Hi, I need you on our first product: a mobile manipulator, so a driving base with a six-axis arm that goes from machine to machine in small workshops and loads and unloads parts. We're a start-up, and our pilot users want to try the first units soon. When something fails at their place, one technician with hand tools should be able to swap it. After the pilot we expect about 40 a year. We want the arm to be our own design, because we'll build other machines from it later.

The arm handles 13 kg at its tool face, gripper included, and holds it as long as a machine keeps it waiting. It should reach 1.2 m out from its own vertical axis with the tool level, anywhere from 0.9 to 1.7 m above the floor, and repeat to 0.1 mm. The tool face is ISO 9409-1-50-4-M6, with 24 V at 1 A and Ethernet there, and the tool must be able to keep turning one way. No cables on the outside, please, they snag. The arm gets splashed, so IP44; the floors are dry. It also carries three grippers that it can fetch itself: 3 kg each, a 60 mm round body under a collar of up to 110 mm.

The aisles are tight: at most 850 mm wide and 900 mm long, and no more than 300 kg. It drives at 0.9 m/s or better and copes with 5 % ramps. It runs on 48 V, like the chargers on site, for two hours between charges. It must not tip with the arm stretched out in any direction, even if the power fails in mid-move, and nobody will bolt it down. People walk around it all day, so ISO 3691-4 applies to the base. Processes and suppliers are up to you.

# The design

## What the brief comes down to

Two load cases size nearly everything.

- **Arm stretched level with 13 kg.** The shoulder must hold it without a time limit.
- **Power failure while the arm is lowering.** The shoulder brake closes and slips, and its slip torque tries to tip the base.

The work heights settle where the shoulder goes. With the tool level, the wrist centre lies 241 mm behind the tool face, so it must get 959 mm out at both 0.9 and 1.7 m.

## Where the arm stands, and on what

| Choice | Option | Result |
|---|---|---|
| Arm's foot | On the base's roof, shoulder at about 0.8 m | At 1.7 m the wrist is √(959² + 900²) = 1,315 mm away; links of 636 + 592 = 1,228 fall short |
| | Lifting column | Reaches, but a sliding guide then carries the whole tipping moment |
| | **Fixed column, shoulder at 1,422 mm** | Worst distance √(959² + 522²) = 1,092 mm; no moving guide |
| Supports | Three, in the same footprint | At best 187 − 30 (castor trail) = 157 mm from centre to tipping line: 405 N m, under the 537 that the slipping shoulder brake puts on the base |
| | **Four castors and two sprung drive wheels** | 266 mm to the side line: 686 N m |
| Arm reducers | Planetary, 3 arcmin of play | 1.3 mm at 1,469 mm |
| | **Hollow strain wave** | Practically no play, and a way for the cables |

The column is a 200 × 12 tube, 925 long. Under 360 N m it tilts 0.15 mrad, or 0.23 mm at the tool. A 120 × 12 tube would give five times that.

## Staying upright

With the castors trailing inward, the side tipping line is 296 − 30 = 266 mm from the middle. The robot and load hold (250 + 13) × 9.81 × 0.266 = 686 N m. The stretched arm takes 360. The shoulder brake slips at 2.5 × 161 = 402 N m, which still holds the arm. Friction in the reducer adds to the brake: at 75 % efficiency it comes to 402 / 0.75 = 537 N m, which stays under 686. A brake of 3.5 N m would come to 3.5 × 161 / 0.75 = 751 and could lift the far castors. With the weaker one the arm sinks further before it stops. Over the rear, the tipping line is only 253 − 30 = 223 mm from the centre of mass and 143 from the column, where the load hangs. The robot holds (250 × 0.223 + 13 × 0.143) × 9.81 = 565 N m, which leaves 28 on estimates of mass and friction. Braking a raised arm of about 45 kg m² also pushes the column outward, with up to 537 / 45 × 360 / 9.81 = 438 N at 1.42 m. That adds 623 N m to the torque, so the far castors lift for a moment. How far has to be worked out, and all of this tested; if it's too far, the castors must move outward, within the 84 mm of width and 88 of length that the brief leaves.

The drive wheels need springs for grip, 510 N on each tyre. Those springs also help to tip the base: the far wheel alone adds 510 × 0.528 = 269 N m. So a spring-applied rod lock holds each wheel arm whenever the robot's arm is out. With the far wheel off the floor, its lock bears 510 × 170 / 295 = 294 N; it is rated for 550.

At the foot of a 5 % ramp the wheel must follow 0.05 × 363 × 253 / 616 = 7.5 mm; it has 10 each way. The climb takes 263 × 9.81 × 0.05 = 129 N. The two gearmotors give 2 × 30 / 0.09 = 667 N, and the tyres need a friction of only 129 / 1,020 = 0.13.

## Six joints from four sizes

Every joint has the same layout: strain-wave reducer, frameless motor, brake, two encoders and drive board around a hollow tube. The barrels measure 154, 154, 128, 128, 104 and 96 mm.

| Axis | Needs, N m | Motor gives continuously | Reducer rated / peak |
|---|---|---|---|
| 1 | 150, the limit of the tyres' grip | 361 | 281 / 484 |
| 2 | 187 load + 173 arm = 360 | 361 | 281 / 484 |
| 3 | 106 load + 47 arm = 153 | 157 | 140 / 229 |
| 4, 5 | 31 load + 5 fork = 36 | 79, 73 | 72 / 127, 64 / 120 |
| 6 | 13, load 100 mm off axis | 63 | 51 / 70 |

The shoulder's motor gives 470 W at 1,500 rpm = 2.99 N m, × 161 × 0.75 = 361. That leaves no room for more mass on the arm, so the barrels are turned out to 5, 2.5 and 2 mm behind their shoulders, and the fork plates are milled as trays.

The upper tube is 90 × 2.5. At the reducer's peak it sees 484,000 / 14,600 = 33 MPa. The flange screws lie outside the tube and bend the flange's root, so the shoulder and forearm flanges have a root wall of 10 mm, which an undercut of 2 mm radius thins to 8.

The large reducers cover the port screws. A mounting ring therefore goes on first, and ten cone-point screws driven from the side hold the joint's core in it.

## Cables inside

Two power wires and the bus run from board to board through the hollow tubes and the side ports. Axes 1 to 4 turn ±360° and the fifth ±105°. The last carries a slip ring, so the tool turns without end. In the first five joints, one rubber grip in the drive board and one in the tube's mouth leave the cables to twist only between them. There are no hard stops on the arm's axes; software limits protect the cables.

## Materials and processes at 40 a year

| Pieces | Material | Process |
|---|---|---|
| Floor and deck plates, brackets | S235 | Laser, bent where needed, powder-coated |
| Column | 6061-T6 | Sawn tube, drilled |
| Barrels, carriers, saddles, tube flanges | 6061-T6 | Turned, then milled or drilled |
| Large output flanges | 7075-T6 | Turned |
| Rotor shafts | C45 | Turned |
| Tray, wheel arms, fork plates | 6061-T6 | Milled from plate |
| Shell with cowl | ABS, 3.5 mm | Thermoformed, routed |
| Skirts, waist | ABS | Strip bent hot |
| Caps, covers, cable liners | PA12 | Printed |

The shell needs a forming tool; its bays lean 1.5° and its cowl 10° so that it comes off. The skirts, waist and light lenses need simple forms to bend them round. The other mechanical pieces come from stock, sheet or powder, so a change to them after the pilot costs no mould.

Bought in: reducers, motors, brakes, encoders, bearings, gearmotors, castors, battery, scanners and switchgear.

## Building and swapping

1. Build each core on the bench as a cartridge.
2. Set the wheel locks on the floor plate and hang castors, wheel arms and battery from it; add skirts, deck, electrics and column.
3. Lower the shell over the column, screw it through the side hatches, clamp on the tray and fit the pedestal.
4. Bond the arm's tubes to their flanges and pin them.
5. Fix each large core to the part at its output, slide its barrel over and screw it from behind. Join the links, threading the cables on the way, and close the caps.

A drive board lies directly under its cap or cover. Fuses and contactors lie under a magnetic panel. The battery slides out forward once the front skirt and crash bar are off and its plug is drawn.

## Check against the brief

| Target | Verdict |
|---|---|
| 13 kg at the tool face, held | To be tested. With the load's centre at the tool face the motors' ratings just cover it, 360 of 361 N m and 153 of 157; their heat in the closed barrels has to be worked out. At full stretch both reducers are over their rated torque, though under their peak |
| 1.2 m out, 0.9 to 1.7 m high | Met: 1.35 m at the worst height |
| Repeat to 0.1 mm | To be tested; one step of the 20-bit output encoder is 0.009 mm |
| Tool face, supply, endless turning | 24 V, endless turning and tool face met: the flange is turned down from 94 mm to the standard's 63 at its face, or a tool that centres on the outside wouldn't fit, and its screws are countersunk in the rim 6 mm behind, so that no heads stand in the tool's way. Missed in one point: the socket carries the arm's EtherCAT bus, so an ordinary Ethernet gripper needs a gateway. It must go onto the sixth drive board, where room has to be found |
| No outside cables | Met: they run inside from the base to the tool socket |
| IP44 arm | To be tested; O-rings, lip seals and gaskets are in place |
| Three grippers | Pockets of 62 at 117 pitch suit the 60 mm bodies and 110 mm collars. Fetching missed: the tool face has only screw holes, so the arm needs a tool changer |
| 850 × 900 mm | Met: 766 × 812 over the rim |
| 300 kg | 250 estimated; to be weighed |
| 0.9 m/s, 5 % ramp | Met: 1.0 m/s; 10 mm of wheel travel |
| 48 V, two hours | 48 V met. 48 × 40 × 0.85 = 1,630 Wh allows 815 W on average; to be tested |
| No tipping | Standing still, met: 565 − 360 = 205 N m left over the rear, the worst direction. With the power failing in mid-move, not shown: a level arm puts 537 N m on the base, against 686 to the sides and 565 over the rear, but a raised arm lifts the far castors for a moment; how far is to be worked out, then tested over the rear, and in mid-move |
| ISO 3691-4 | Missed in one point: the scanners look out 211 to 240 mm up, over the 200 mm lying test piece; the rest is still to be assessed |
| Hand-tool service | To be tried with a pilot user |
| 40 a year | Suits these processes |
| Own arm, for later machines | Met: all four joint sizes are our own drawings, and the arm unscrews from the pedestal |

A contact edge on the crash bar catches low obstacles at the front only. So the scanners must come down by more than 240 − 200 = 40 mm, to see someone lying on the floor; how rim, floor plate and castors make room for them has to be worked out. The site's risk assessment must cover the rest.

Other weak spots:

- With the load's centre 100 mm beyond the tool face, shoulder and elbow hold 12 kg, not 13. The buyer must be asked where the load's centre will lie; for 13 kg there, both joints need stronger motors.
- Stretched out with full load, shoulder and elbow exceed their reducers' rated torque though not the peak, so programs must keep the mean below it. For waits without limit, the supplier must confirm both torques at standstill; otherwise both joints need larger reducers, and the shoulder, with 1 N m to spare, a stronger motor to carry their mass.
- Only 484 − 360 = 124 N m is left to slow the loaded arm on its way down. With an estimated 45 kg m² that stops 1.6 m/s in 0.4 s, so the tool's limit of 1 m/s must be kept.
- I estimate about 6 mm of sag under full load, which the controller must correct.
- If the supply fails at speed, the slipping brakes put 537 N m on the shoulder's reducer, 2.5 × 101 / 0.75 = 337 on the elbow's and, by the same sum, 170, 130 and 89 on those of axes 4 to 6, all over their peaks. Unless the supplier allows that in an emergency, the shoulder needs a larger reducer, and axes 3 to 6 need brakes that slip sooner.
- The reducers' screw circles need checking against the supplier's drawing.

Not yet in the model that follows:

- Scanner height: no unit goes to a pilot user before this is done and the tipping tests passed.
- Tool changer: it must pass on 24 V and Ethernet, and its mass and length count against the 13 kg.
- Gateway: it can follow during the pilot, but only for users whose grippers do without it.

design.py (build123d, millimetres) builds the pieces and their assembly, and ends with product, the parts list, where each made piece names the folder of its shop programs. Its other words: bodies: what moves as one, the first standing still; joins: how the copies of a body hold; joints: a tree, each at 0 in the pose drawn; stops: copies that meet at the end of a range; loops: pins that close a linkage; couples: gears, screws, belts and cables; rolls: how it runs on the floor; springs: their two ends; cables: drawn only; order: each copy with the way it comes from, and how far; show: about six seconds of the product at work; along: threaded on before the wire is fixed; yearly: how many are made in a year; spec: the ratings, loads, sizes and flows of such a product; drives: what moves each axis; tools: tool points with their payload; tolerances: datums, sizes and fits that matter, by piece. Part 1 of 5:

FILE: design.py
"""Mobile manipulator: a two-wheel base, a column with a gripper tray, and a six-axis arm of modular joints."""

import math
from collections import defaultdict
from dataclasses import dataclass
from functools import cache

from build123d import *


# ---------------------------------------------------------------- base, outside
HALF_W, HALF_L, BOW_ANGLE, CORNER_R = 375, 398, 5, 50  # plan; front and rear are bowed
BAY_X, BAY_Y, STEP_Y, STEP_R = 334, 138, 196, 20  # the bay in each side
SKIRT_Z, SKIRT_T, SKIRT_SEAM = 27, 4, 1
LUG_W, LUG_FOOT, LUG_HOLE, LUG_PITCH, LUG_ROWS = 50, 42, 28, 26, (60, 125)  # the skirts are screwed to lugs at the bays' front steps and at the rear
RIM_Z, RIM_T, RIM_OUT, RIM_CHAMFER, GROOVE = 160, 25, 8, 6, 5
RIM_OPENING = (292, 276, 50)  # half width, half length, corners cut back
WAIST_X, WAIST_Y, WAIST_CUT, WAIST_R, WAIST_T = 302, 305, 70, 15, 3
LIGHT_Z, LIGHT_H, LIGHT_X, LIGHT_Y, LENS_GAP = 91, 20, 80, 266, 0.2  # the strip's height, and where its two tips lie
HATCH_W, HATCH_GAP, HATCH_R = 242, 0.7, 8
LOW_HATCH_Z, HATCH_Z, HATCH_TOP = (35, 143), 272, (426, 410)  # the upper one follows the roof: front, rear
SHELL_Z, SHELL_WALL, SHELL_EDGE_R = 237, 3.5, 10
SHELL_ROWS = [(217, -0.7, -0.8), (345, 6.5, 7.5), (473, 23, 26)]  # height; how far the sides and the ends lean in
BAY_DRAFT = 1.5  # the bays lean in so that the shell leaves its tool
ROOF_Y, ROOF_Z, ROOF_R = -370, 465, 5400  # the roof's crest; it falls to the rear
COWL_FOOT, COWL_DRAFT, COWL_EDGE_R = 450, 10, 12
COWL_NOSE, COWL_CORNER, COWL_CORNER_R, COWL_REAR_R = -298, (194, -192), 42, 162
COWL_Z, COWL_SLOPE, COWL_TOP = 553, 8.4, 578  # the sloping face at y = 0, and the level part behind the column
COLLAR_R, COLLAR_Z, COLLAR_DRAFT = 112, 592, 14
PANEL_T, PANEL_INSET, PANEL_HOLLOW_R, PANEL_END = 1, 27, 139, 108
PANEL_FLANK, PANEL_TIP_R, LIP_W = ((212, -205), (95, 300)), 4.5, 8  # the cowl's flanks lean in as its face rises; a dark lip runs round the panel
PANEL_MAGNET_Y, PANEL_MAGNET_LAP = -110, 13  # the panel lifts out, and uncovers fuses, contactors and safety PLC
SCOOP_Y, SCOOP_Z, SCOOP_LEAN, SCOOP_FLARE = 342, 450, 3, 26
SCOOP = [(104, 490), (103, 455), (93, 404), (69, 362), (38, 331), (0, 318)]  # half outline of the charging recess
REAR_SCOOP = [(150, 490), (149, 420), (140, 350), (112, 312), (60, 299), (0, 297)]
PLUG_Z, PLUG_D, PLUG_HOLE, PLUG_RIBS = 360, 42, 32.5, 24
BUTTONS, BUTTON_HOLE = {"Stop button": (-85, 362), "Release button": (85, 362), "Isolator": (0, 352)}, 22.5  # in the rear recess, 22 mm series
SCANNER_AT, SCANNER_D, SCANNER_Z, SCANNER_H = (311, 316), 86, 192, 92

# ---------------------------------------------------------------- base, inside
FLOOR_Z, FLOOR_T, FLOOR_INSET, DECK_Z, DECK_T = 145, 15, 14, 240, 15  # the chassis' two plates
DECK_TOP, RIM_TOP = DECK_Z + DECK_T, RIM_Z + RIM_T
POST_D, POSTS = 30, [(k * x, y) for x, y in ((145, 250), (145, 50), (215, -190)) for k in (1, -1)]
RIM_SCREWS, RIM_SLEEVE, SLEEVE_HEAD = [(x, y) for x in (-195, 0, 195) for y in (-288, 288)], (6.6, 9, 17), (13, 1.5)
MOTOR_WAY, LIGHT_WAY, BATTERY_WAY = (100, 24), (270, 165), (255, -215)  # cable holes; the first two on both sides
WIDE_WAY, NARROW_WAY, COLUMN_WAY = 36, 14, 25  # their sizes, and that of the column's entry
WHEEL_D, WHEEL_W, WHEEL_X, WHEEL_Y, WHEEL_HUB = 180, 50, 262, 55, 38  # the axle lies under the centre of mass
ARM_X, ARM_T, ARM_SWING = 200, 30, 3.5  # the wheel rises and drops 10, for a sill of that height or a ramp of 6 %
PIVOT_Y, PIVOT_Z, SPRING_Y = 225, 55, -35  # a low pivot, so that driving takes little load off the tyre
ARM_R, ARM_BOSS_R, ARM_TAIL, BUSH, PIVOT_BLOCK = 43, 22, (78, 58), (16, 20, 2), (50, 60, 110)  # the tail's two faces are heights above the floor
SHOULDER_L = 60  # the pivot, ISO 7379 16 x 60; what the bush leaves of it lies in the block
PIVOT_SUNK = SHOULDER_L - ARM_T - BUSH[2] - 0.2
SPRING_D, SPRING_WIRE, SPRING_COILS, SPRING_FREE = 32, 3.5, 10, 109  # 275 N as fitted, 510 N on the tyre
SPRING_Z = ARM_TAIL[0]
GUIDE_D, GUIDE_STEM, GUIDE_HOLE, WASHER = 22, 10, 15, (6.4, 18, 1.6)
LOCK_Y, LOCK, LOCK_PITCH = -70, (50, 50, 65), 38  # a spring-applied rod lock on the floor plate holds each wheel arm while the robot's arm works
ROD_D, ROD_HOLE, ROD_TOP = 10, 12, 220  # its rod
CLEVIS_PIN, CLEVIS_W, CLEVIS_L, CLEVIS_NOSE = 8, 16, 32, 10  # DIN 71752 G 8 x 16: pin and gap, width and depth of the fork, from the pin to each end
TONGUE_ROOT, TONGUE_END, TONGUE_SLOT = 15, 14, 12  # the wheel arm's tail is thinned for it, behind and before the pin
PIN_Z = sum(ARM_TAIL) / 2
GEAR_D, GEAR_L, GEAR_PILOT, GEAR_PCD, AXLE_D, KEY = 80, 180, 60, 70, 20, 6
CASTOR_AT, CASTOR_D, CASTOR_W, CASTOR_H, CASTOR_TRAIL = (296, 308), 75, 46, 105, 30  # low-profile machine castors: they sweep a radius of 70, and the skirt is 74 away
CASTOR_PLATE, CASTOR_HOLES = (100, 85, 6), (80, 60)
BATTERY, BATTERY_Y, BATTERY_Z, SHEET_T, SHEET_R = (370, 335, 108), -182.5, 36, 3, 3  # it lies under the floor plate and slides out forward
BATTERY_PLUG, PLUG_AT, PLUG_SUNK, PLUG_WINDOW = (40, 26, 26), (-215, 100), 10, (46, 32)  # in the pack's right side, through the cradle's wall: its y and z
CRADLE_X, CRADLE_Y, CRADLE_L, CRADLE_HOLES = 212, -200, 200, (202, 80)
STRAP_W, STRAP_DROP, STRAP_FOOT, STRAP_HOLES = 140, 70, 30, (50, 20)  # an angle behind the battery
FOAM, FOAM_GAP = (140, 40, 5), 3.5  # on the strap and on the crash bar
CRASH_BAR, BAR_Z, BAR_ROWS = (440, 15, 100), 40, (80, 112)  # before the battery; it bears 12 kN in its middle
BAR_POST, BAR_POST_PITCH = (30, 50, 105), 26  # it lies against two posts under the floor plate
BAR_Y, BAR_POST_X = BATTERY_Y - BATTERY[1] / 2 - FOAM_GAP, (CRASH_BAR[0] - BAR_POST[0]) / 2
CONTACT_EDGE, CONTACT_Z = (430, 25, 15), 55  # on the bar: whatever is too low for the scanners bends the front skirt onto it
GEAR_PANEL_Y, GEAR_PANEL_W, GEAR_PANEL_FOOT, GEAR_PANEL_TOP = -100, 300, 42, 515
GEAR_WINDOW = (260, 60, 105)  # for the cables: length, width, height above the rail
RAIL_Z, RAIL_L, RAIL_SCREWS, PANEL_SCREWS = 360, 300, (-120, 0, 120), [(x, GEAR_PANEL_Y + 26) for x in (-120, 0, 120)]
BRACKET_W, BRACKET_FOOT, BRACKET_RISE, BRACKET_NOSE, BRACKET_HOLE, SCANNER_HOLE = 60, -115, -58, 28, -95, 16
REST, REST_Y, REST_SCREW_Z, REST_GRIP = (33, 60, 40), 90, 30, 25  # blocks bonded into the shell; their screws face the hatches
ANCHOR, ANCHOR_HOLE_Y = (15, 220, 40), 60  # the bar on the deck that takes those screws
MAGNET, MAGNET_LAP, STRIKE = (60, 20, 4), 8, (60, 9, 0.5)
# On the DIN rail: places along it, width, height, depth. On the deck: places, then length, width, height.
MODULES = {"Main fuse": ([-126], 27, 80, 70), "Contactor": ([-88, -41.5], 45, 80, 85), "Terminal block": ([3], 40, 70, 50), "Converter": ([41], 32, 100, 100), "Safety PLC": ([81], 45, 100, 110), "Safety radio": ([117], 23, 100, 100), "End clamp": ([-144, 133], 8, 50, 36)}
BOXES = {"Computer": ([(-218, 45)], (120, 150, 60)), "Wheel drive": ([(225, -50), (225, 60)], (100, 70, 35)), "Brake chopper": ([(-222, -105)], (70, 50, 45)), "Charging diode": ([(100, -255)], (70, 50, 35)), "Inertial sensor": ([(-100, -255)], (50, 40, 22))}

# ---------------------------------------------------------------- column and tray
COLUMN_Y, COLUMN_D, COLUMN_WALL, COLUMN_TOP, COLUMN_CAP_T = 135, 200, 12, 1215, 15
COLUMN_FOOT_D, COLUMN_FOOT_T, COLUMN_FOOT_PCD, COLUMN_PORT, COLUMN_SCREWS = 256, 20, 230, 150, 12
COLUMN_Z = DECK_TOP + COLUMN_FOOT_T
STOP_Z, STOP_SEAT, STOP_SPOT = 1120, 94, 46  # a stop button on the column's rear: its height, and the radius and diameter of its seat
COLUMN_L, COLUMN_PCD = COLUMN_TOP - COLUMN_CAP_T - COLUMN_Z, COLUMN_D - COLUMN_WALL
TRAY_Z, TRAY_H, TRAY_EDGE_R, CLAMP_R, CLAMP_X, CLAMP_GAP, CLAMP_SEAT, CLAMP_POCKET = 988, 50, 5, 136, 117, 2, 22, (107, 27, 84)
TRAY_R, TRAY_NECK, TRAY_BACK, TRAY_TIP_X = 418, (50, -228), (199, -288), 193  # measured from the column's axis
TRAY_SEAM = -200  # where the shelf meets the collar's neck
NECK_SCREW_X, NECK_DOWEL_X, NECK_GRIP = 18, 38, 30  # screwed together from the collar's bore
POCKET_D, POCKET_PITCH, POCKET_Y = 62, 117, -332
PEDESTAL_H, PEDESTAL_BORE, PEDESTAL_PCD = 122, 104, 132
FASCIA, FASCIA_X, FASCIA_Z, FASCIA_SCREWS = (38, 108, 2), 72.5, 65, (11.5, 49.5)
FITTINGS = {"Earth socket": (104, 8, 18), "Service socket": (67, 22, 32), "Power plug": (30, 16, 20)}  # height, thread or body, room behind it
EARS, EAR_D, EAR_T = {"Service socket": (21,), "Power plug": (14, -14)}, 7, 2  # screwed ears, above and below a fitting's axis

# ---------------------------------------------------------------- arm
UPPER_ARM, FOREARM, WRIST = 636, 592, 230
SHOULDER_ANGLE, ELBOW_ANGLE = 35, 100
UPPER_D, FORE_D = 90, 80
UPPER_WALL, FORE_WALL, SPIGOT_L, SPIGOT_WALL, BOND = 2.5, 2, 45, 3, 0.3  # drawn tubes, and the flanges' spigots in them
ROOT_WALL, ROOT_TAPER, ROOT_R, ROOT_RAMP = 10, (4, 24), 2, 25  # the spigots of the shoulder and forearm flanges have a stout root: its wall, where that tapers off from and to, its undercut's radius and ramp angle
TUBE_PIN, TUBE_PINS = 4, (12, 33)  # two dowels at each end of a tube set its flange's turn and back the bond
FORE_FLANGE_D, FORE_FLANGE_T = 121, 8
FORK_X, FORK_T, FORK_R, FORK_END_R, FORK_WAIST, FORK_BLEND = 62, 19, 63, 52, (90, 34), 45
PLATE_GRIP, FORK_FLOOR, FORK_BOSS_R, FORK_CORNER_R, IDLER_WALL = 4, 2.5, 4.5, 6.5, 3  # under its cover a fork plate is a tray: its floor under the screws and in the waist, the bosses of the cover's screws, its corners, the idler's housing
COVER_H, COVER_INSET, COVER_WALL, COVER_CAP_H, COVER_CAP_EDGE = 13, 7, 2, 57, 8
GASKET_T, GASKET_GAP, GASKET_W = 1, 0.8, 3.5  # under the fork's covers
IDLER, IDLER_FLOAT = (100, 116, 8), 1.5  # thin-section bearing of the idle fork plate; its outer ring slides against a wave spring
TOOL_D, TOOL_T, TOOL_PCD, TOOL_PILOT = 94, 11, 50, 31.5  # ISO 9409-1-50-4-M6
LEAD, SEAM, CORD, SPIGOT, RECESS = 0.5, 0.6, 1.5, 2.5, 3  # lead-in chamfer, running gap, O-ring cord, pilots' height and depth
SLIP, PRESS, SHRINK, SEAT = 0.05, 0.04, 0.08, 0.012  # on the diameter: play of a pilot or a bonded seat; interference of a bush, of a stator, of a bearing
RING_LEAD = (2, 20)  # length and angle of the cone in a mouth that goes over an O-ring (ISO 3601-2)
RUN_GAP, GLAND, GLAND_W, BARB = 0.2, 1.6, 2.5, 0.5  # round an output flange: gap to the barrel; its lip seal's room, and the low shoulder that the seal is sprung over
SHAFT_SEAL_W, CLIP = 4, (1, 0.5, 1.5)  # in a wave generator: its seal's width; a retaining ring's width, groove and height
SEAL_TRACK = 14  # behind the output flange the centre tube is hardened and plunge-ground so far, for that seal
RETAINER_T, RETAINER_RIM, NIP = 3, 8.5, 0.1  # the plate that clamps a rotor's front bearing, and how far the bearing stands proud of its seat
TUBE_FLOAT = 1.5  # room for the wave spring behind a centre tube's bearing, which slides 1.2 back and 3 forward
DRAW, CONE_PILOT = 0.2, 2  # a cone-point screw's seat lies so far behind its axis, and so it draws the output flange onto the mounting ring's shoulder; the hole under the seat
FLAT, PRELOAD_GAP = 0.5, 0.6  # depth of the flats on a rotor shaft; room for the wave spring behind its rear bearing
CAP_WALL, SLOT_W, LOOM_WAY, ABREAST = 2.8, 17, (16, 10), 4.2  # the loom's three cables lie side by side
LOOM, FINE_LOOM, SQUEEZE, GRIP_L = (3.6, 3.6, 4), (2.8, 2.8, 3.5), 0.9, 5  # plus, minus and bus, up to the fourth joint and beyond it; a grip's holes are a tenth smaller
LINER_T, LINER_GAP = 1.2, 0.2  # a plastic lining keeps the loom off the edges of a barrel's slot
HOOP_SPARE, TAIL_ROOT = 1, 3  # a barrel is a thin shell. A hoop reaches a screw's diameter and so much more beside each row of saddle screws, and a ring begins so far before the tail
BOSS_WALL, SEALING_LAND = 2.5, 2  # in a saddle: metal round a screw or dowel, and the seat that is left at a horn
WEB, SHAFT_WALL, RIM_SET_BACK = 3, 1.5, 2  # beyond the shoulder the cores are relieved: what a ring groove leaves as floor and walls, the wall of a rotor shaft or centre tube between its seats, and how much thinner an output flange is at its rim
THIN_RAMP, THIN_SPARE, THIN_BAND = 6, 2, 14  # a centre tube's two waists: their ramps, what they keep from a seat, and the band between them that the collet grips
CUP_WALL, CUP_FOOT, CUP_FLUTE, CUP_RIB = 2.5, 1, 16, 16  # there carrier and brake ring are fluted between their screws: the wall and the foot left, the flutes' width, and how many degrees from a screw they end
LEAD_HOLE, NOTCH_R = 7.5, 6.5  # ways for the leads in brake ring and board
PCB_D, PCB_BORE, PCB_PCD, PCB_T, END_PLATE_D, PLATE_T = 84, 24, 64, 2, 70, 3

HEAD = {2.5: 4.5, 3: 5.5, 4: 7, 5: 8.5, 6: 10, 8: 13, 10: 16}  # ISO 4762
CLOSE = {2.5: 2.6, 3: 3.1, 4: 4.1}  # holes in which a screw centres what it holds
CLEAR = {2.5: 2.9, 3: 3.4, 4: 4.5, 5: 5.5, 6: 6.6, 8: 9, 10: 11}
SINK = {2.5: 5, 3: 6.2, 4: 8, 5: 9.5, 6: 11, 8: 14.5, 10: 18}
DOWELS = {3: (10, 6), 4: (10, 6), 5: (12, 6), 6: (16, 8)}  # ISO 2338: length, and how deep it is pressed in
LENGTHS = (5, 6, 8, 10, 12, 14, 16, 20, 22, 25, 30, 35, 40, 45, 50)
PITCH = {2.5: 0.45, 3: 0.5, 4: 0.7, 5: 0.8, 6: 1, 8: 1.25, 10: 1.5, 12: 1.75}


@dataclass(frozen=True)
class Core:
    """The motor end of a joint. Heights run from the output face toward the cap."""

    name: str
    face_z: float  # front and back of the output flange
    flange_z: float
    carrier_z: float  # where the reducer meets the carrier
    carrier_t: float
    cup_d: float
    stator: tuple  # outside, bore, stack
    rotor_seat: float
    shaft_bore: float
    bearing: tuple  # rotor bearings: name, bore, outside, width
    tube: tuple  # outside, bore
    tube_bearing: tuple
    ring_t: float  # brake ring
    ring_m: float  # thread of its screws
    brake_d: float  # friction brake; none on a pin brake
    pillars: tuple  # lengths: to the first encoder plate, to the second, to the board
    encoder_d: float
    lead_r: float  # where the motor's lead leaves
    seal_d: float  # the wave generator's recess: it leaves 2.4 round the opened retaining ring, for cone and pusher

    @property
    def shoulder_z(self):
        return self.carrier_z + self.carrier_t

    @property
    def bearing_z(self):
        """Front and back of the rotor's fixed bearing."""
        return self.shoulder_z - RETAINER_T - self.bearing[3], self.shoulder_z - RETAINER_T

    @property
    def retainer_r(self):
        """Of the retainer's screws."""
        return self.bearing[2] / 2 + 4

    @property
    def stack_z(self):
        return self.shoulder_z + 9

    @property
    def cup_z(self):
        return self.stack_z + self.stator[2] + 13

    @property
    def ring_z(self):
        return self.cup_z + self.ring_t

    @property
    def wall_r(self):
        return (self.cup_d + self.stator[0]) / 4

    @property
    def set_screw(self):
        """Its length, and where its head lies when its tip bears on the stator."""
        length = min(8, (self.cup_d - self.stator[0]) // 2)
        return length, Rot(0, 0, STATOR_SCREW) * Pos(self.stator[0] / 2 + length, 0, self.stack_z + self.stator[2] / 2) * Rot(0, 90, 0)

    @property
    def generator_z(self):
        """The wave generator's front, and the floor of its recess for seal and retaining ring."""
        return self.flange_z + 7, self.flange_z + 14

    @property
    def hub_z(self):
        """Where the brake's hub begins and ends."""
        return self.cup_z - RECESS + self.bearing[3], track_z(self, 0) - TRACK_PLAY

    @property
    def flats(self):
        """For wave generator and friction brake: distance from the axis, from and to."""
        b = self.bearing[1]
        return [((b - 2) / 2 - FLAT, self.generator_z[0] + SHAFT_SEAL_W, self.bearing_z[0])] + [((b - 1) / 2 - FLAT, *self.hub_z)] * bool(self.brake_d)

    @property
    def plate_z(self):
        return self.ring_z + self.pillars[0], self.ring_z + self.pillars[0] + PLATE_T + self.pillars[1]

    @property
    def end_z(self):
        return self.plate_z[1] + PLATE_T

    @property
    def end_t(self):
        return self.tube_bearing[3] + TUBE_FLOAT + 1.5

    @property
    def board_z(self):
        return self.end_z + self.end_t + self.pillars[2]


@dataclass(frozen=True)
class Size:
    """One size of joint. Angles run from the side port."""

    name: str
    core: Core
    d: float  # barrel
    length: float
    port_z: float
    mouth: float
    pilot: float  # spigot of the output face
    bolts: tuple  # output face and port: count, thread, radius
    dowel: float
    fixed: tuple  # reducer's fixed ring: outside, screw circle, thread, pilot in its back
    output: tuple  # reducer's output ring: outside, screw circle, thread, how far it stands out
    ties: tuple  # barrel to carrier: thread, radius, angles, grip; a dowel on their circle takes the torque
    saddle: tuple  # saddle screws: thread, length, offset across, offsets along
    saddle_dowel: tuple  # offset across, offset along
    loom: tuple  # cable way in the barrel's wall: radius, angle, how far its slot runs from the port
    tail: tuple  # spigot at the cap's end: diameter, length
    shell: tuple  # the barrel behind its shoulder: wall, and the bore of the tail's ring
    flutes: tuple  # milled through ring and hoops, down to the ties' seat: width, and from and to which angle each runs
    cap: tuple = ()  # straight part, chamfer, dome, radius and angles of its screws, their pillars' length
    mount: tuple = ()  # mounting ring: bore, thickness
    cones: tuple = ()  # its cone-point screws: thread, length, height, angles

    @property
    def tooth_d(self):
        """A strain wave gear's size is its pitch diameter in tenths of an inch."""
        return round(2.54 * int(self.name), 1)

    @property
    def gland_z(self):
        """The middle of the output's lip seal."""
        return 3.5 if self.mount else self.core.flange_z / 2

    @property
    def bolt_angles(self):
        return spaced(self.bolts[0], 180 / self.bolts[0])

    @property
    def tie_dowel(self):
        """Its diameter, and its place on the carrier's shoulder."""
        return max(self.ties[0], 4), Pos(-self.ties[1], 0, self.core.shoulder_z)

    @property
    def fixed_screw(self):
        """Length of the screws through the reducer's fixed ring."""
        grip = self.core.carrier_z - self.core.flange_z - self.output[3]
        return min(length for length in LENGTHS if length >= grip + 1.5 * self.fixed[2])

    @property
    def flute_r(self):
        """How far out the flutes reach: they clear the heads of the ties."""
        return self.ties[1] + SINK[self.ties[0]] / 2

    @property
    def reliefs(self):
        """Where the barrel is turned out to its wall, between its hoops and behind them: diameter, from and to."""
        rows, hoop, d = [self.port_z + along for along in self.saddle[3]], self.saddle[0] + HOOP_SPARE, self.d - 2 * self.shell[0]
        between = [(d, low + hoop, high - hoop) for low, high in zip(rows, rows[1:]) if high - low > 3 * hoop]
        return between + [(d, rows[-1] + hoop, self.length - TAIL_ROOT)]

    @property
    def bite(self):
        return min(2 * self.bolts[1], 8)

    def spot(self, across, m):
        """How high above the barrel's axis a spot face lies that is just whole."""
        return math.floor(math.sqrt((self.d / 2) ** 2 - (abs(across) + (m + 3) / 2) ** 2) - 0.2)


@dataclass(frozen=True)
class Port:
    """A saddle: it sits on a barrel, and its face takes a joint or a flange of the same size."""

    size: Size
    d: float
    height: float  # of its face above the barrel's axis
    tip: float  # where its two horns are cut off
    bore: float
    clock: float = 0
    bays: tuple = ()  # milled out from its seat: the outer wall, the deck under its bolt circle, its ribs, the bays' corner radius


@dataclass(frozen=True)
class Flange:
    """The end of a tube, screwed to a saddle. Its back is a cone."""

    size: Size
    tube_d: float
    wall: float
    t: float
    rim: float
    top_d: float
    grip: float  # under the heads of its screws
    pins: float  # angle of the tube's dowels
    mouth: tuple = ()  # its bore at the pilot, where that is not the spigot's: diameter, and up to which height
    reliefs: tuple = ()  # turned out behind that: diameter, from and to
    stout: bool = False  # the root of its spigot


C32 = Core("32", 2, 14, 56, 14, 112, (94, 61, 26), 48, 34, ("6808", 40, 52, 7), (32, 24), ("6806", 30, 42, 7), 10, 4, 90, (35, 15, 8), 60, 42.5, 47)
C25 = Core("25", 2, 13, 47, 12, 92, (76, 51, 26), 41, 29, ("6807", 35, 47, 7), (27, 20), ("6805", 25, 37, 7), 10, 4, 74, (35, 15, 8), 60, 33.5, 42)
C20 = Core("20", -SPIGOT, 11, 36, 10, 70, (58, 39, 16), 30, 20, ("6805", 25, 37, 7), (18, 15), ("6803", 17, 26, 5), 8, 3, 0, (18, 14, 6), 52, 24.5, 32)  # sizes 20 and 17 share this frame, each with its own winding
# On the large joints they cover the port's screws. A mounting ring takes those screws first, and holds the core's output flange by cone-point screws under the barrel
J32 = Size("32", C32, 154, 171, 85, 147, 122, (12, 5, 67), 4, (142, 132, 5, 114), (110, 100, 5, 15), (6, 65.5, (60, 90, 150), 10), (6, 20, 34, (-8, 7, 22)), (-14, 24), (65, 14, 42), (148, 7), (5, 130), (20, ((48, 106), (134, 226), (254, 312))), (54, 18, 7, 68, (0, 120, 240), 40), (118, 17), (8, 16, 10, (0, 30, 60, 120, 150, 180, 210, 240, 300, 330)))
J25 = Size("25", C25, 128, 152, 83, 121, 98, (16, 4, 55), 3, (110, 102, 4, 88), (85, 77, 4, 11), (5, 53.5, (67.5, 90, 127.5), 8), (6, 20, 30, (-16, 16)), (-14, 16), (53, 16, 32), (122, 7), (2.5, 106), (20, ((55, 136), (164, 305))), (52, 16, 5, 56, (150, 330), 40), (94, 15), (6, 12, 9, (0, 22.5, 67.5, 112.5, 157.5, 180, 202.5, 247.5, 292.5, 337.5)))
J20 = Size("20", C20, 104, 2 * FORK_X, FORK_X, 98, 72, (16, 3, 45), 3, (90, 84, 3, 70), (70, 62, 3, 10), (4, 44, (67.5, 90, 112.5, 157.5), 6), (4, 14, 25, (-9, 13)), (-13, 13), (42.5, 0, 26), (IDLER[0] + SEAT, IDLER[2] + 1), (2, 96), (20, ((56, 304),)))
J17 = Size("17", C20, 96, 104, 56, 91, 68, (12, 4, 41), 3, (80, 74, 3, 60), (60, 54, 3, 10), (3, 40, (54, 66, 90, 114, 126), 5), (4, 16, 24, (-4, 16)), (-13, 16), (38, 0, 26), (91, 12), (2, 80), (16, ((54, 126), (234, 306))))
SHOULDER_PORT = Port(J32, 154, 85, 20, 40, -SHOULDER_ANGLE)
ELBOW_PORT = Port(J25, 128, 84, 21, 36, ELBOW_ANGLE, (3, 9, 4, 6.5))
WRIST_PORT = Port(J20, 104, 58, 16, 26, 0, (2.5, 6.5, 3, 4.5))
FORK_PORT = Port(J17, 92, FORK_X, 19, 26, 0, (2.5, 6.5, 3, 4.5))
SHOULDER_FLANGE = Flange(J32, UPPER_D, UPPER_WALL, 14, 3, 110, 4, SHOULDER_ANGLE, stout=True)
ELBOW_FLANGE = Flange(J25, UPPER_D, UPPER_WALL, 14, 5, 94, 4, -ELBOW_ANGLE, (92, 5))
WRIST_FLANGE = Flange(J20, FORE_D, FORE_WALL, 22, 15, 88, 8, 180, (66, 2), ((81, 2, 18),))
TOOL_FACE_D, TOOL_RIM = 63, 5  # the tool flange is turned down to its face; the rim behind that takes countersunk screws
UPPER_L = UPPER_ARM - SHOULDER_PORT.height - SHOULDER_FLANGE.t - ELBOW_PORT.height - ELBOW_FLANGE.t
FORE_L = FOREARM - J25.port_z - FORE_FLANGE_T - WRIST_PORT.height - WRIST_FLANGE.t
FORK_L = WRIST - J17.port_z
END_COVER, END_SCREW_Z = [(96, 0), (96, 14), (108, 32), (108, 57), (20, 69)], 8  # the last joint's cover: diameter, height
STACK_ANGLES, RING_ANGLES, BRAKE_SCREWS, END_SCREWS, READER_SCREWS = (60, 180, 300), (0, 120, 240), (30, 150, 270), (30, 150, 210, 330), (15, 195)
MOTOR_LEAD, ENCODER_LEAD, BRAKE_LEAD = LEAD_ANGLES = (90, 210, 330)  # where the leads rise, through notches in end plate and board
OUTPUT_SCREWS = [group + step for group in (45, 135, 225, 315) for step in (-27, -9, 9, 27)]
FIXED_SCREWS, RETAINER_SCREWS, STATOR_SCREW = range(15, 360, 30), (0, 90, 180, 270), 300
CUP_SCREWS, RING_SCREWS, GROOVED_CARRIERS = (*RING_ANGLES, STATOR_SCREW), RING_ANGLES + STACK_ANGLES, (J25, J20)
STAR_R, STAR_SLOTS, STAR_SLOT, SOLENOID, SOLENOID_SCREWS = 20, 4, (5, 14), (12, 22, 8), (26.5, 8)  # pin brake; a gap's depth and width
STAR_BORE, FRICTION_W = 25.5, 8  # the star wheel sits on a tolerance ring, which slips under the reducer's peak torque
PIN_D, PIN_L, PIN_CLEAR, PIN_STROKE = 4, 11, 1, 5  # the solenoid's pin
READER_T, TRACK_T, TRACK_GAP, TRACK_PLAY = 4.5, 6, 0.5, 0.5  # encoders; a magnet ring slides until a feeler gives its gap, and a set screw holds it
CAPSULE, CAPSULE_STUB, CAPSULE_RISE = (12.4, 19.5), (5, 8), 4.5  # the last joint's slip ring: body, rotor, and how far it stands above the board's underside
TOOL_SEAT = (15.3, 10)  # bored in the wrist's centre tubes; the last one takes the tool's socket
SOCKETS = {"minus": (22, 0), "plus": (35.5, 17.5), "motor": (34.6, 55), "thermistor": (37.5, 107), "service": (37.5, 141), "output encoder": (37.5, 165), "motor encoder": (37.5, 188), "tool": (37.5, 227), "bus in": (37, 260), "bus out": (37, 291.5), "brake": (37.5, 347)}
POLE_PITCH = 10.3  # of the motor's three terminals

UP, DOWN = (Align.CENTER, Align.CENTER, Align.MIN), (Align.CENTER, Align.CENTER, Align.MAX)
FLIP, SIDES = Rot(180, 0, 0), (1, -1)


# ================================================================ sketches and features that many pieces share
def polar(r, angle):
    return r * math.cos(math.radians(angle)), r * math.sin(math.radians(angle))


def spaced(count, start=0):
    return [start + 360 * k / count for k in range(count)]


def both(angles):
    return [way * a for a in angles for way in (1, -1)]


def circle(r, angles, z=0):
    return [Pos(*polar(r, a), z) for a in angles]


def under(places):
    """The same places, for holes that are drilled from below."""
    return [place * FLIP for place in places]


def grid(xs, ys, z=0):
    return [Pos(x, y, z) for x in xs for y in ys]


def half_section(corners):
    """The sketch to revolve, from (diameter, height) corners; a third number chamfers that corner."""
    with BuildSketch(Plane.XZ) as sketch:
        with BuildLine():
            Polyline([(c[0] / 2, c[1]) for c in corners], close=True)
        make_face()
        for d, z, size in (c for c in corners if len(c) == 3):
            chamfer(sketch.vertices().sort_by_distance((d / 2, z, 0))[0], size)
    return sketch.sketch


def seal_groove(d, floor, z):
    """Corners of an O-ring groove in a spigot, rising through it."""
    return [(d, z - 1), (floor, z - 1), (floor, z + 1), (d, z + 1)]


def bores(places, d, depth):
    """A cutter for plain holes that go down from each place."""
    with BuildPart() as cutter:
        with Locations(places):
            Cylinder(d / 2, depth, align=DOWN)
    return cutter.part


def screw_holes(places, m, sunk, depth):
    """A cutter for counterbored clearance holes."""
    with BuildPart() as cutter:
        with Locations(places):
            Cylinder(SINK[m] / 2, sunk, align=DOWN)
            Cylinder(CLEAR[m] / 2, depth, align=DOWN)
    return cutter.part


def tapped(places, m, bite):
    """A cutter for blind tapped holes that take a screw so far."""
    return bores(places, m, math.ceil(2 * (bite + 3.1 * PITCH[m])) / 2)


def dowel_holes(places, d, play=0):
    """A cutter for reamed blind holes: without play for the end that is pressed in, with play for the other."""
    return bores(places, d + play, DOWELS[d][1] + 1)


def countersinks(places, m, depth):
    """A cutter for ISO 10642 heads, from the places where their faces lie."""
    with BuildPart() as cutter:
        with Locations([place * Pos(0, 0, 1) for place in places]):
            Cone(0, 1.12 * m + 1, 1.12 * m + 1, align=DOWN)
            Cylinder(CLEAR[m] / 2, depth, align=DOWN)
    return cutter.part


def milled(centres, r):
    """The pockets that a cutter of that radius clears while its centre stays in a sketch; none where it could only plunge."""
    with BuildSketch() as pockets:
        for face in centres.faces().filter_by(lambda face: face.area > r):
            offset(face, r, mode=Mode.ADD)
    return pockets.sketch


def arc_slots(r, width, spans):
    """Round-ended slots along a circle, each from one angle to another."""
    with BuildSketch() as slots:
        for start, end in spans:
            SlotArc(CenterArc((0, 0), r, start, end - start, mode=Mode.PRIVATE), width)
    return slots.sketch


def turned_out(reliefs):
    """A cutter for reliefs in a bore, each a diameter from one height to another."""
    with BuildPart() as cutter:
        for d, low, high in reliefs:
            with Locations((0, 0, low)):
                Cylinder(d / 2, high - low, align=UP)
    return cutter.part


def ring_groove(inner, outer, floor, mouth):
    """A cutter for a groove in a face, between two diameters."""
    return make_ring(inner, outer, abs(mouth - floor), min(floor, mouth))


def strip(path):
    """The section of bent steel sheet whose middle follows path."""
    points = [Vector(p) for p in path]
    lefts = [(b - a).normalized().rotate(Axis.Z, 90) for a, b in zip(points, points[1:])]
    mitres = [(a + b) / (1 + a.dot(b)) for a, b in zip(lefts[:1] + lefts, lefts + lefts[-1:])]
    faces = {side: [p + m * side * SHEET_T / 2 for p, m in zip(points, mitres)] for side in (1, -1)}
    with BuildSketch() as sketch:
        Polygon(*faces[-1], *faces[1][::-1], align=None)
        for k, (a, b) in enumerate(zip(lefts, lefts[1:]), 1):
            for side in (1, -1):
                fillet(sketch.vertices().sort_by_distance(faces[side][k])[0], SHEET_R + SHEET_T * (side * a.cross(b).Z < 0))
    return sketch.sketch


# ================================================================ covers of the base
@cache
def plan(inset=0, side=0, end=0, bay=0):
    """The base's outline, drawn in by inset all round, and further at the sides, the ends and the bays."""
    x, r, bay_x = HALF_W - side - inset, CORNER_R - inset, BAY_X - bay - inset
    slant = math.atan2(HALF_W - BAY_X, STEP_Y - BAY_Y)
    bow, apex = (x - r) / math.sin(math.radians(BOW_ANGLE)) + r, HALF_L - end - inset
    corner_y = apex - bow + math.sqrt(bow**2 - x**2)
    bay_y = BAY_Y + (inset + bay) * math.tan(slant / 2)
    step_y = bay_y + (x - bay_x) / math.tan(slant)
    with BuildSketch() as sketch:
        with BuildLine():
            for k in (1, -1):
                Polyline([(k * x, -corner_y), (k * x, -step_y), (k * bay_x, -bay_y), (k * bay_x, bay_y), (k * x, step_y), (k * x, corner_y)])
                ThreePointArc((-x, k * corner_y), (0, k * apex), (x, k * corner_y))
        make_face()
        for y, radius in ((corner_y, r), (step_y, STEP_R - inset), (bay_y, STEP_R + inset)):
            fillet([v for v in sketch.vertices() if abs(abs(v.Y) - y) < 0.01], radius)
    return sketch.sketch


def cut_square(x, y, cut, r):
    """A rectangle with two corners cut back for the scanners."""
    with BuildSketch() as sketch:
        Polygon((x, -y), (x, y - cut), (x - cut, y), (-x, y), (-x, cut - y), (cut - x, -y), align=None)
        fillet(sketch.vertices(), r)
    return sketch.sketch


def waist_plan(inset=0):
    return cut_square(WAIST_X - inset, WAIST_Y - inset, WAIST_CUT - inset * (2 - math.sqrt(2)), WAIST_R - inset)


def cowl_plan(inset):
    """A bowed nose with two corners, and straight flanks that close round the column."""
    (cx, cy), r, rear, nose = COWL_CORNER, COWL_CORNER_R - inset, COWL_REAR_R - inset, COWL_NOSE + inset
    bow = (cx**2 + (cy - nose) ** 2 - r**2) / (2 * (cy - nose - r))
    front = math.degrees(math.atan2(cy - nose - bow, cx))
    flank = math.degrees(math.atan2(cy - COLUMN_Y, cx) + math.acos((rear - r) / math.hypot(cx, cy - COLUMN_Y)))
    a, b, c = Vector(cx, cy) + polar(r, front), Vector(cx, cy) + polar(r, flank), Vector(0, COLUMN_Y) + polar(rear, flank)
    with BuildSketch() as sketch:
        with BuildLine():
            ThreePointArc((-a.X, a.Y), (0, nose), a)
            ThreePointArc(c, (0, COLUMN_Y + rear), (-c.X, c.Y))
            for k in (1, -1):
                RadiusArc((k * a.X, a.Y), (k * b.X, b.Y), -k * r)
                Line((k * b.X, b.Y), (k * c.X, c.Y))
        make_face()
    return sketch.sketch


def scoop_outline(half, grow):
    """A U that is open at the top."""
    curve = Edge.make_spline([Vector(*p) for p in half + [(-x, z) for x, z in half[-2::-1]]])
    points = [curve @ (k / 12) + (curve % (k / 12)).rotate(Axis.Z, 90) * grow for k in range(13)]
    with BuildSketch() as sketch:
        with BuildLine():
            Spline(points)
            Polyline(points[-1], (points[-1].X, SCOOP_Z + 70), (points[0].X, SCOOP_Z + 70), points[0])
        make_face()
    return sketch.sketch


# Faces of the shell that other pieces lie on. In each the second coordinate is the height, or y on the cowl.
SCOOP_FACE = Pos(0, -SCOOP_Y, SCOOP_Z) * Rot(90 - SCOOP_LEAN, 0, 0) * Pos(0, -SCOOP_Z, 0)
REAR_FACE = Rot(0, 0, 180) * SCOOP_FACE
COWL_FACE = Pos(0, 0, COWL_Z) * Rot(COWL_SLOPE, 0, 0)
BAY_FACES = [Rot(0, 0, turn) * Pos(0, -BAY_X, SHELL_Z) * Rot(90 - BAY_DRAFT, 0, 0) * Pos(0, -SHELL_Z, 0) for turn in (90, -90)]
REST_X = BAY_X - SHELL_WALL - (DECK_TOP - SHELL_Z) * math.tan(math.radians(BAY_DRAFT)) - REST[0]
ANCHORS = [Rot(0, 0, turn) * Pos(REST_X, 0) for turn in (0, 180)]
ANCHOR_SCREWS, REST_SCREW = grid([-ANCHOR[0] / 2], both([ANCHOR_HOLE_Y])), Pos(0, 0, REST_SCREW_Z) * Rot(0, 90, 0)
# Places on the skirt's outside, with x outward: the middles of the two front steps, and of the rear.
STEP_ANGLE = math.degrees(math.atan2(HALF_W - BAY_X, STEP_Y - BAY_Y))
LUGS = [Pos(k * (BAY_X + HALF_W) / 2, -(BAY_Y + STEP_Y) / 2) * Rot(0, 0, 90 - k * (90 - STEP_ANGLE)) for k in SIDES] + [Pos(0, HALF_L - 0.1) * Rot(0, 0, 90)]
SKIRT_SCREWS = [Pos(0, y, z) * Rot(0, 90, 0) for y in both([LUG_PITCH / 2]) for z in LUG_ROWS]
LUG_SCREWS = grid([-SKIRT_T - LUG_HOLE], both([LUG_PITCH / 2]))


@cache
def shell_form(wall):
    """The solid that the shell's outside (wall 0) or its inside bounds."""
    lean, taper = math.tan(math.radians(BAY_DRAFT)), math.tan(math.radians(COWL_DRAFT))
    with BuildPart() as cowl:
        loft([Plane.XY.offset(z) * cowl_plan((z - COWL_FOOT) * taper + wall).face() for z in (COWL_FOOT - 50, COLLAR_Z + 20)], ruled=True)
        with BuildSketch(Plane.YZ) as side:
            knee = (COWL_TOP - COWL_Z) / math.tan(math.radians(COWL_SLOPE))
            Polygon((-400, 0), (400, 0), (400, COWL_TOP - wall), (knee, COWL_TOP - wall), (-400, COWL_TOP - wall - (400 + knee) * math.tan(math.radians(COWL_SLOPE))), align=None)
            fillet(side.vertices().sort_by_distance((knee, COWL_TOP, 0))[0], 400)
        extrude(amount=HALF_W, both=True, mode=Mode.INTERSECT)
        fillet(cowl.edges(Select.NEW), COWL_EDGE_R - wall)
        with Locations((0, COLUMN_Y, COLLAR_Z - wall)):
            Cone(COLLAR_R - wall + 60 * math.tan(math.radians(COLLAR_DRAFT)), COLLAR_R - 0.8 * wall, 60, align=DOWN)
        fillet(cowl.edges(Select.NEW), 6 + wall)
        fillet(cowl.faces().sort_by(Axis.Z)[-1].edges(), 6 - wall)
    with BuildPart() as form:
        loft([Plane.XY.offset(z) * plan(wall, side, end, (z - SHELL_Z) * lean).face() for z, side, end in SHELL_ROWS])
        with Locations((0, ROOF_Y, ROOF_Z - ROOF_R)):
            Cylinder(ROOF_R - wall, 3 * HALF_W, rotation=(0, 90, 0), mode=Mode.INTERSECT)
        fillet(form.edges(Select.NEW), SHELL_EDGE_R - wall)
        for face, half in ((Plane(SCOOP_FACE), SCOOP), (Plane(REAR_FACE), REAR_SCOOP)):
            with BuildPart(mode=Mode.SUBTRACT) as scoop:
                loft([face.offset(-wall) * scoop_outline(half, 0.7 * wall).face(), face.offset(60) * scoop_outline(half, SCOOP_FLARE + 1.1 * wall).face()])
                fillet(scoop.faces().sort_by(Axis(face.origin, face.z_dir))[0].edges().sort_by(Axis.Z)[:-1], 3 + wall)
            fillet(form.edges(Select.NEW), 6 - wall)
        add(cowl.part)
        fillet(form.edges(Select.NEW), 10 + wall)
    return form.part


def hatch_outline(inset, way=1):
    """The upper hatch as seen from outside; way is 1 where the front lies to the left."""
    x = HATCH_W / 2 - inset
    with BuildSketch() as sketch:
        Polygon((-x, HATCH_Z + inset), (x, HATCH_Z + inset), (x, HATCH_TOP[way > 0] - inset), (-x, HATCH_TOP[way < 0] - inset), align=None)
        fillet(sketch.vertices(), HATCH_R - inset)
    return sketch.sketch


def on_flank(y, inset):
    """How far from the middle the edge of the cowl's panel lies."""
    (x0, y0), (x1, y1) = PANEL_FLANK
    return x0 + (x1 - x0) * (y - y0) / (y1 - y0) - inset


def panel_outline(inset, hollow_r):
    """On the cowl's face: it follows the nose and the flanks, and is hollowed round the collar."""
    (_, front), (_, rear) = PANEL_FLANK
    with BuildSketch() as sketch:
        add(cowl_plan(PANEL_INSET + inset))
        for k in SIDES:
            Polygon((k * on_flank(front, inset), front), (k * HALF_W, front), (k * HALF_W, rear), (k * on_flank(rear, inset), rear), align=None, mode=Mode.SUBTRACT)
        with Locations((0, COLUMN_Y)):
            Circle(hollow_r, mode=Mode.SUBTRACT)
    return sketch.sketch

def cowl_opening(gap=0):
    """It ends under the middle of the lip. With a gap, it is the panel that fills it."""
    with BuildSketch() as sketch:
        add(panel_outline(LIP_W / 2 + gap, PANEL_HOLLOW_R - HATCH_GAP + gap))
        fillet(sketch.vertices().group_by(Axis.Y)[-1], PANEL_TIP_R - gap)
    return sketch.sketch


def make_shell():
    """One thermoformed skin: walls, roof, cowl and collar."""
    with BuildPart() as shell:
        add(shell_form(0))
        add(shell_form(SHELL_WALL), mode=Mode.SUBTRACT)
        split(bisect_by=Plane.XY.offset(SHELL_Z))
        add(bores([Pos(0, COLUMN_Y, COLLAR_Z + 1)], COLUMN_D + 2, 12), mode=Mode.SUBTRACT)
        for face, way in zip(BAY_FACES, (1, -1)):
            extrude(Plane(face) * hatch_outline(0, way), amount=2 * SHELL_WALL, dir=(1, 0, 0), both=True, mode=Mode.SUBTRACT)
        extrude(Plane(COWL_FACE) * cowl_opening(), amount=2 * SHELL_WALL, dir=(0, 0, 1), both=True, mode=Mode.SUBTRACT)
        add(bores([SCOOP_FACE * Pos(0, PLUG_Z, 1)], PLUG_HOLE, 8), mode=Mode.SUBTRACT)
        add(bores([REAR_FACE * Pos(x, z, 1) for x, z in BUTTONS.values()], BUTTON_HOLE, 8), mode=Mode.SUBTRACT)
    return shell.part


def make_hatch():
    with BuildPart() as hatch:
        extrude(hatch_outline(HATCH_GAP), amount=WAIST_T)
    return hatch.part


def make_cowl_panel():
    with BuildPart() as panel:
        extrude(cowl_opening(HATCH_GAP), amount=WAIST_T)
    return panel.part


def make_panel_lip():
    """Bonded on the cowl panel's edge: it covers the gap, and keeps drips off the switchgear."""
    with BuildPart() as lip:
        with BuildSketch():
            add(panel_outline(0, PANEL_HOLLOW_R))
            add(panel_outline(LIP_W, PANEL_HOLLOW_R - 1), mode=Mode.SUBTRACT)
            split(bisect_by=Plane.XZ.offset(-PANEL_END), keep=Keep.TOP)
        extrude(amount=PANEL_T)
    return lip.part


def make_plug_panel():
    with BuildPart() as panel:
        with BuildSketch():
            add(scoop_outline(SCOOP, -2.5))
            with Locations((0, SCOOP_Z + 5 - 1500)):
                Circle(1500, mode=Mode.INTERSECT)
            with Locations((0, PLUG_Z)):
                Circle(PLUG_HOLE / 2, mode=Mode.SUBTRACT)
        extrude(amount=PANEL_T)
    return panel.part


def light_window(less=0):
    """A cutter for the window at one corner, on the side +x, +y, about z = 0."""
    r, (x, y) = LIGHT_H / 2 - less, (LIGHT_X + LIGHT_H / 2, LIGHT_Y + LIGHT_H / 2)
    with BuildPart() as cutter:
        with Locations((x, y)):
            Box(HALF_W, HALF_L, 2 * r, align=(Align.MIN, Align.MIN, Align.CENTER))
        with Locations(Pos(x, HALF_L) * Rot(90, 0, 0), Pos(HALF_W, y) * Rot(0, 90, 0)):
            Cylinder(r, 40)
    return cutter.part


CORNERS = [[Pos(0, 0, LIGHT_Z) * turn for turn in pair] for pair in ((Rot(0, 0, 0), Rot(0, 180, 0)), (Rot(0, 0, 180), Rot(180, 0, 0)))]  # rear, front


def skirt_seams():
    with BuildSketch() as seams:
        with Locations(LUGS[:2]):
            Rectangle(4 * SKIRT_T, SKIRT_SEAM)
    return seams.sketch


def make_skirt(front):
    """A strip of ABS bent hot round a form. The front one wraps the two front corners, the other the bays and the rear."""
    with BuildPart() as skirt:
        with BuildSketch(mode=Mode.PRIVATE) as ring:
            add(plan())
            add(plan(SKIRT_T), mode=Mode.SUBTRACT)
            add(skirt_seams(), mode=Mode.SUBTRACT)
        extrude(Pos(0, 0, SKIRT_Z) * ring.faces().sort_by(SortBy.AREA)[0 if front else 1], amount=RIM_Z + GROOVE - SKIRT_Z, dir=(0, 0, 1))
        for corner in CORNERS[front]:
            add(corner * light_window(), mode=Mode.SUBTRACT)
        if not front:
            with Locations((0, 0, LOW_HATCH_Z[0])):
                Box(2 * HALF_W, HATCH_W, LOW_HATCH_Z[1] - LOW_HATCH_Z[0], align=UP, mode=Mode.SUBTRACT)
        add(countersinks([lug * p for lug in LUGS for p in SKIRT_SCREWS], 4, SKIRT_T + 2), mode=Mode.SUBTRACT)
    return skirt.part


def make_light_lens():
    with BuildPart() as lens:
        with BuildSketch():
            add(plan())
            add(plan(SKIRT_T), mode=Mode.SUBTRACT)
        extrude(amount=LIGHT_H, both=True)
        add(light_window(LENS_GAP), mode=Mode.INTERSECT)
    return lens.part


def make_led_tape():
    with BuildPart() as tape:
        with BuildSketch():
            add(plan(SKIRT_T + 0.1))
            add(plan(SKIRT_T + 2), mode=Mode.SUBTRACT)
        extrude(amount=LIGHT_H, both=True)
        add(light_window(5), mode=Mode.INTERSECT)
    return tape.part


def make_low_hatch():
    with BuildPart() as hatch:
        with BuildSketch():
            RectangleRounded(HATCH_W - 2 * HATCH_GAP, LOW_HATCH_Z[1] - LOW_HATCH_Z[0] - 2 * HATCH_GAP, 1)
        extrude(amount=WAIST_T)
    return hatch.part


def make_rim():
    """The dark deck under the scanner slot; the waist is bonded into its upper groove, and the skirts stand loose in the lower."""
    with BuildPart() as rim:
        extrude(plan(-RIM_OUT), amount=RIM_T)
        chamfer(rim.edges().filter_by(Axis.Z, reverse=True), RIM_CHAMFER)
        extrude(cut_square(*RIM_OPENING, 20), amount=RIM_T, mode=Mode.SUBTRACT)
        for z, outline, t in ((0, plan, SKIRT_T), (RIM_T - GROOVE, waist_plan, WAIST_T)):
            with BuildSketch(Plane.XY.offset(z)):
                add(outline(-0.5))
                add(outline(t + 0.5), mode=Mode.SUBTRACT)
            extrude(amount=GROOVE, mode=Mode.SUBTRACT)
        with Locations([Pos(x, y, RIM_T) for x, y in RIM_SCREWS]):
            CounterBoreHole((RIM_SLEEVE[1] - PRESS) / 2, SLEEVE_HEAD[0] / 2 + 0.5, RIM_T - RIM_SLEEVE[2])
    return rim.part


def make_waist():
    with BuildPart() as waist:
        with BuildSketch():
            add(waist_plan())
            add(waist_plan(WAIST_T), mode=Mode.SUBTRACT)
            with Locations((0, WAIST_Y)):
                Rectangle(1, 4 * WAIST_T, mode=Mode.SUBTRACT)
        extrude(amount=DECK_Z - 1 - RIM_TOP + GROOVE)
    return waist.part


def make_shell_rest():
    """A block bonded into the bay; its end follows the wall's lean, and rises behind the hatch."""
    length, width, height = REST
    with BuildPart() as block:
        with BuildSketch(Plane.XZ):
            Polygon((0, 0), (length, 0), (length - height * math.tan(math.radians(BAY_DRAFT)), height), (0, height), align=None)
        extrude(amount=width / 2, both=True)
        add(screw_holes([Pos(length, 0) * REST_SCREW], 5, length - REST_GRIP, length), mode=Mode.SUBTRACT)
    return block.part


def make_shell_anchor():
    """It stands on the deck, and two of the shell's rests lie against its face at x = 0."""
    with BuildPart() as bar:
        Box(*ANCHOR, align=(Align.MAX, Align.CENTER, Align.MIN))
        with Locations(ANCHOR_SCREWS):
            Hole(CLEAR[5] / 2)
        add(bores([Pos(0, y) * REST_SCREW for y in both([REST_Y])], 5, ANCHOR[0]), mode=Mode.SUBTRACT)
    return bar.part


# ================================================================ chassis
CASTORS = [Pos(i * CASTOR_AT[0], j * CASTOR_AT[1]) for i in SIDES for j in SIDES]
CASTOR_SCREWS = grid(both([CASTOR_HOLES[0] / 2]), both([CASTOR_HOLES[1] / 2]))
CRADLE_SCREWS, STRAP_SCREWS = grid(both(CRADLE_HOLES[:1]), both(CRADLE_HOLES[1:])), grid(both(STRAP_HOLES[:1]), STRAP_HOLES[1:])
STRAP_AT = Pos(0, BATTERY_Y + BATTERY[1] / 2 + FOAM_GAP)
PLUG_FACE = Plane((BATTERY[0] / 2, *PLUG_AT), (0, 1, 0), (1, 0, 0)).location
BAR_POSTS, BAR_POST_SCREWS = grid(both([BAR_POST_X]), [BAR_Y + BAR_POST[1] / 2]), grid([0], both([BAR_POST_PITCH / 2]))
BAR_FACE = Pos(0, BAR_Y - CRASH_BAR[1]) * Rot(90, 0, 0)  # its second coordinate is the height
BAR_SCREWS = grid(both([BAR_POST_X]), BAR_ROWS)
BLOCK_X = ARM_X - BUSH[2] - PIVOT_BLOCK[0] / 2
BLOCK_SCREWS = grid([0], both([PIVOT_BLOCK[1] / 2 - 11]))
GUIDE_X = ARM_X + ARM_T / 2
LOCKS, LOCK_SCREWS = grid(both([GUIDE_X]), [LOCK_Y]), grid(both([LOCK_PITCH / 2]), both([LOCK_PITCH / 2]))
SCANNERS = [Rot(0, 0, turn) * Pos(*SCANNER_AT) * Rot(0, 0, 45) for turn in (180, 0)]
BRACKET_SCREWS = grid([BRACKET_HOLE], both([BRACKET_W / 2 - 12]))
SCANNER_SCREWS = grid(both([SCANNER_HOLE]), both([SCANNER_HOLE]))
COLUMN_AT = Pos(0, COLUMN_Y)
WAYS = {WIDE_WAY: grid(both([MOTOR_WAY[0]]), [MOTOR_WAY[1]]) + [Pos(BATTERY_WAY)], NARROW_WAY: grid(both([LIGHT_WAY[0]]), both([LIGHT_WAY[1]]))}  # through both plates
FOOT_DOWELS = circle(COLUMN_FOOT_PCD / 2, spaced(2))


def box_screws(size):
    return grid([0], both([size[1] / 2 + 7]))


def cable_holes():
    with BuildSketch() as sketch:
        for d, places in WAYS.items():
            with Locations(places):
                Circle(d / 2)
    return sketch.sketch


def floor_countersinks():
    """From below for the deck's posts, and from above for the crash bar's."""
    return under([Pos(p) for p in POSTS]) + [Pos(0, 0, FLOOR_T) * post * p for post in BAR_POSTS for p in BAR_POST_SCREWS]


def make_floor_plate():
    """Carries castors, wheel arms and their locks, battery, crash bar and skirts."""
    with BuildPart() as plate:
        with BuildSketch():
            add(plan(FLOOR_INSET))
            add(cable_holes(), mode=Mode.SUBTRACT)
            with Locations(grid(both([WHEEL_X]), [WHEEL_Y])):
                RectangleRounded(WHEEL_W + 12, WHEEL_D - 10, 6, mode=Mode.SUBTRACT)
        extrude(amount=FLOOR_T)
        for d, places in (
            (CLEAR[10], [Pos(k * BLOCK_X, PIVOT_Y) * p for k in SIDES for p in BLOCK_SCREWS]),
            (CLEAR[8], grid(both([GUIDE_X]), [SPRING_Y])),
            (ROD_HOLE, LOCKS),
            (CLEAR[5], [lock * p for lock in LOCKS for p in LOCK_SCREWS]),
            (8, [castor * p for castor in CASTORS for p in CASTOR_SCREWS]),
            (6, [Pos(p) for p in RIM_SCREWS] + [Pos(0, CRADLE_Y) * p for p in CRADLE_SCREWS]),
            (6, [STRAP_AT * p for p in STRAP_SCREWS] + [lug * p for lug in LUGS for p in LUG_SCREWS]),
        ):
            with Locations(places):
                Hole(d / 2)
        add(countersinks(floor_countersinks(), 10, FLOOR_T + 2), mode=Mode.SUBTRACT)
    return plate.part


def make_deck_plate():
    """Carries column, scanners, electrics and shell."""
    with BuildPart() as plate:
        with BuildSketch():
            add(waist_plan())
            add(cable_holes(), mode=Mode.SUBTRACT)
        extrude(amount=DECK_T)
        for d, places in (
            (CLEAR[10], [Pos(p) for p in POSTS]),
            (10, [COLUMN_AT * p for p in circle(COLUMN_FOOT_PCD / 2, spaced(8, 22.5))]),
            (6, [Pos(p) for p in PANEL_SCREWS] + [scanner * p for scanner in SCANNERS for p in BRACKET_SCREWS]),
            (6, [COLUMN_AT * p for p in FOOT_DOWELS]),
            (5, [anchor * p for anchor in ANCHORS for p in ANCHOR_SCREWS]),
            (4, [Pos(at) * p for spots, size in BOXES.values() for at in spots for p in box_screws(size)]),
        ):
            with Locations(places):
                Hole(d / 2)
    return plate.part


def make_deck_post():
    height = DECK_Z - FLOOR_Z - FLOOR_T
    with BuildPart() as post:
        revolve(half_section([(0, 0), (POST_D, 0, 1), (POST_D, height, 1), (0, height)]), Axis.Z)
        add(tapped([Pos(0, 0, height), FLIP], 10, 15), mode=Mode.SUBTRACT)
    return post.part


def make_castor_pad():
    """Between a castor and the floor plate."""
    with BuildPart() as pad:
        Box(*CASTOR_PLATE[:2], FLOOR_Z - CASTOR_H, align=UP)
        with Locations(CASTOR_SCREWS):
            Hole(CLEAR[8] / 2)
    return pad.part


ARM_PIVOT, TONGUE_PIN = ((y - WHEEL_Y, z - WHEEL_D / 2) for y, z in ((PIVOT_Y, PIVOT_Z), (LOCK_Y, PIN_Z)))


def wheel_arm_outline():
    """About the wheel's axle; x runs toward the pivot, y upward."""
    (top, bottom), tail = (z - WHEEL_D / 2 for z in ARM_TAIL), TONGUE_PIN[0] - TONGUE_END
    with BuildSketch() as outline:
        Circle(ARM_R)
        with Locations(ARM_PIVOT):
            Circle(ARM_BOSS_R)
        make_hull()
        Polygon((tail, top), (tail, bottom), (0, bottom), (0, top), align=None)
        fillet([v for v in outline.vertices() if tail < v.X < -ARM_R / 2 and min(abs(v.Y - top), abs(v.Y - bottom)) < 0.01], 12)
        fillet(outline.vertices().group_by(Axis.X)[0], 4)
    return outline.sketch


def make_wheel_arm():
    (top, bottom), seat = (z - WHEEL_D / 2 for z in ARM_TAIL), SPRING_Y - WHEEL_Y
    with BuildPart() as arm:
        extrude(wheel_arm_outline(), amount=ARM_T / 2, both=True)
        Hole(GEAR_PILOT / 2)
        with Locations(ARM_PIVOT):
            Hole(BUSH[1] / 2)
        with PolarLocations(GEAR_PCD / 2, 4, 45):
            Hole(CLEAR[6] / 2)
        add(bores([Pos(seat, top) * Rot(-90, 0, 0)], GUIDE_HOLE, top - bottom), mode=Mode.SUBTRACT)
        with Locations([Pos(TONGUE_PIN[0] + TONGUE_ROOT, TONGUE_PIN[1], k * (CLEVIS_PIN + ARM_T) / 2) for k in SIDES]):
            Box(2 * ARM_T, ARM_T, ARM_T, align=(Align.MAX, Align.CENTER, Align.CENTER), mode=Mode.SUBTRACT)
        with BuildSketch():
            with Locations(TONGUE_PIN):
                SlotOverall(TONGUE_SLOT, CLEVIS_PIN + SLIP)
        extrude(amount=ARM_T, both=True, mode=Mode.SUBTRACT)
    return arm.part


def make_pivot_block():
    """Hangs from the floor plate, which lies on z = 0."""
    with BuildPart() as block:
        with BuildSketch():
            RectangleRounded(*PIVOT_BLOCK[:2], 3)
        extrude(amount=-PIVOT_BLOCK[2])
        add(tapped(BLOCK_SCREWS, 10, 15), mode=Mode.SUBTRACT)
        with Locations(Pos(0, 0, PIVOT_Z - FLOOR_Z) * Rot(0, 90, 0)):
            Hole(12 / 2)
        add(bores([Pos(PIVOT_BLOCK[0] / 2, 0, PIVOT_Z - FLOOR_Z) * Rot(0, 90, 0)], BUSH[0], PIVOT_SUNK), mode=Mode.SUBTRACT)
    return block.part
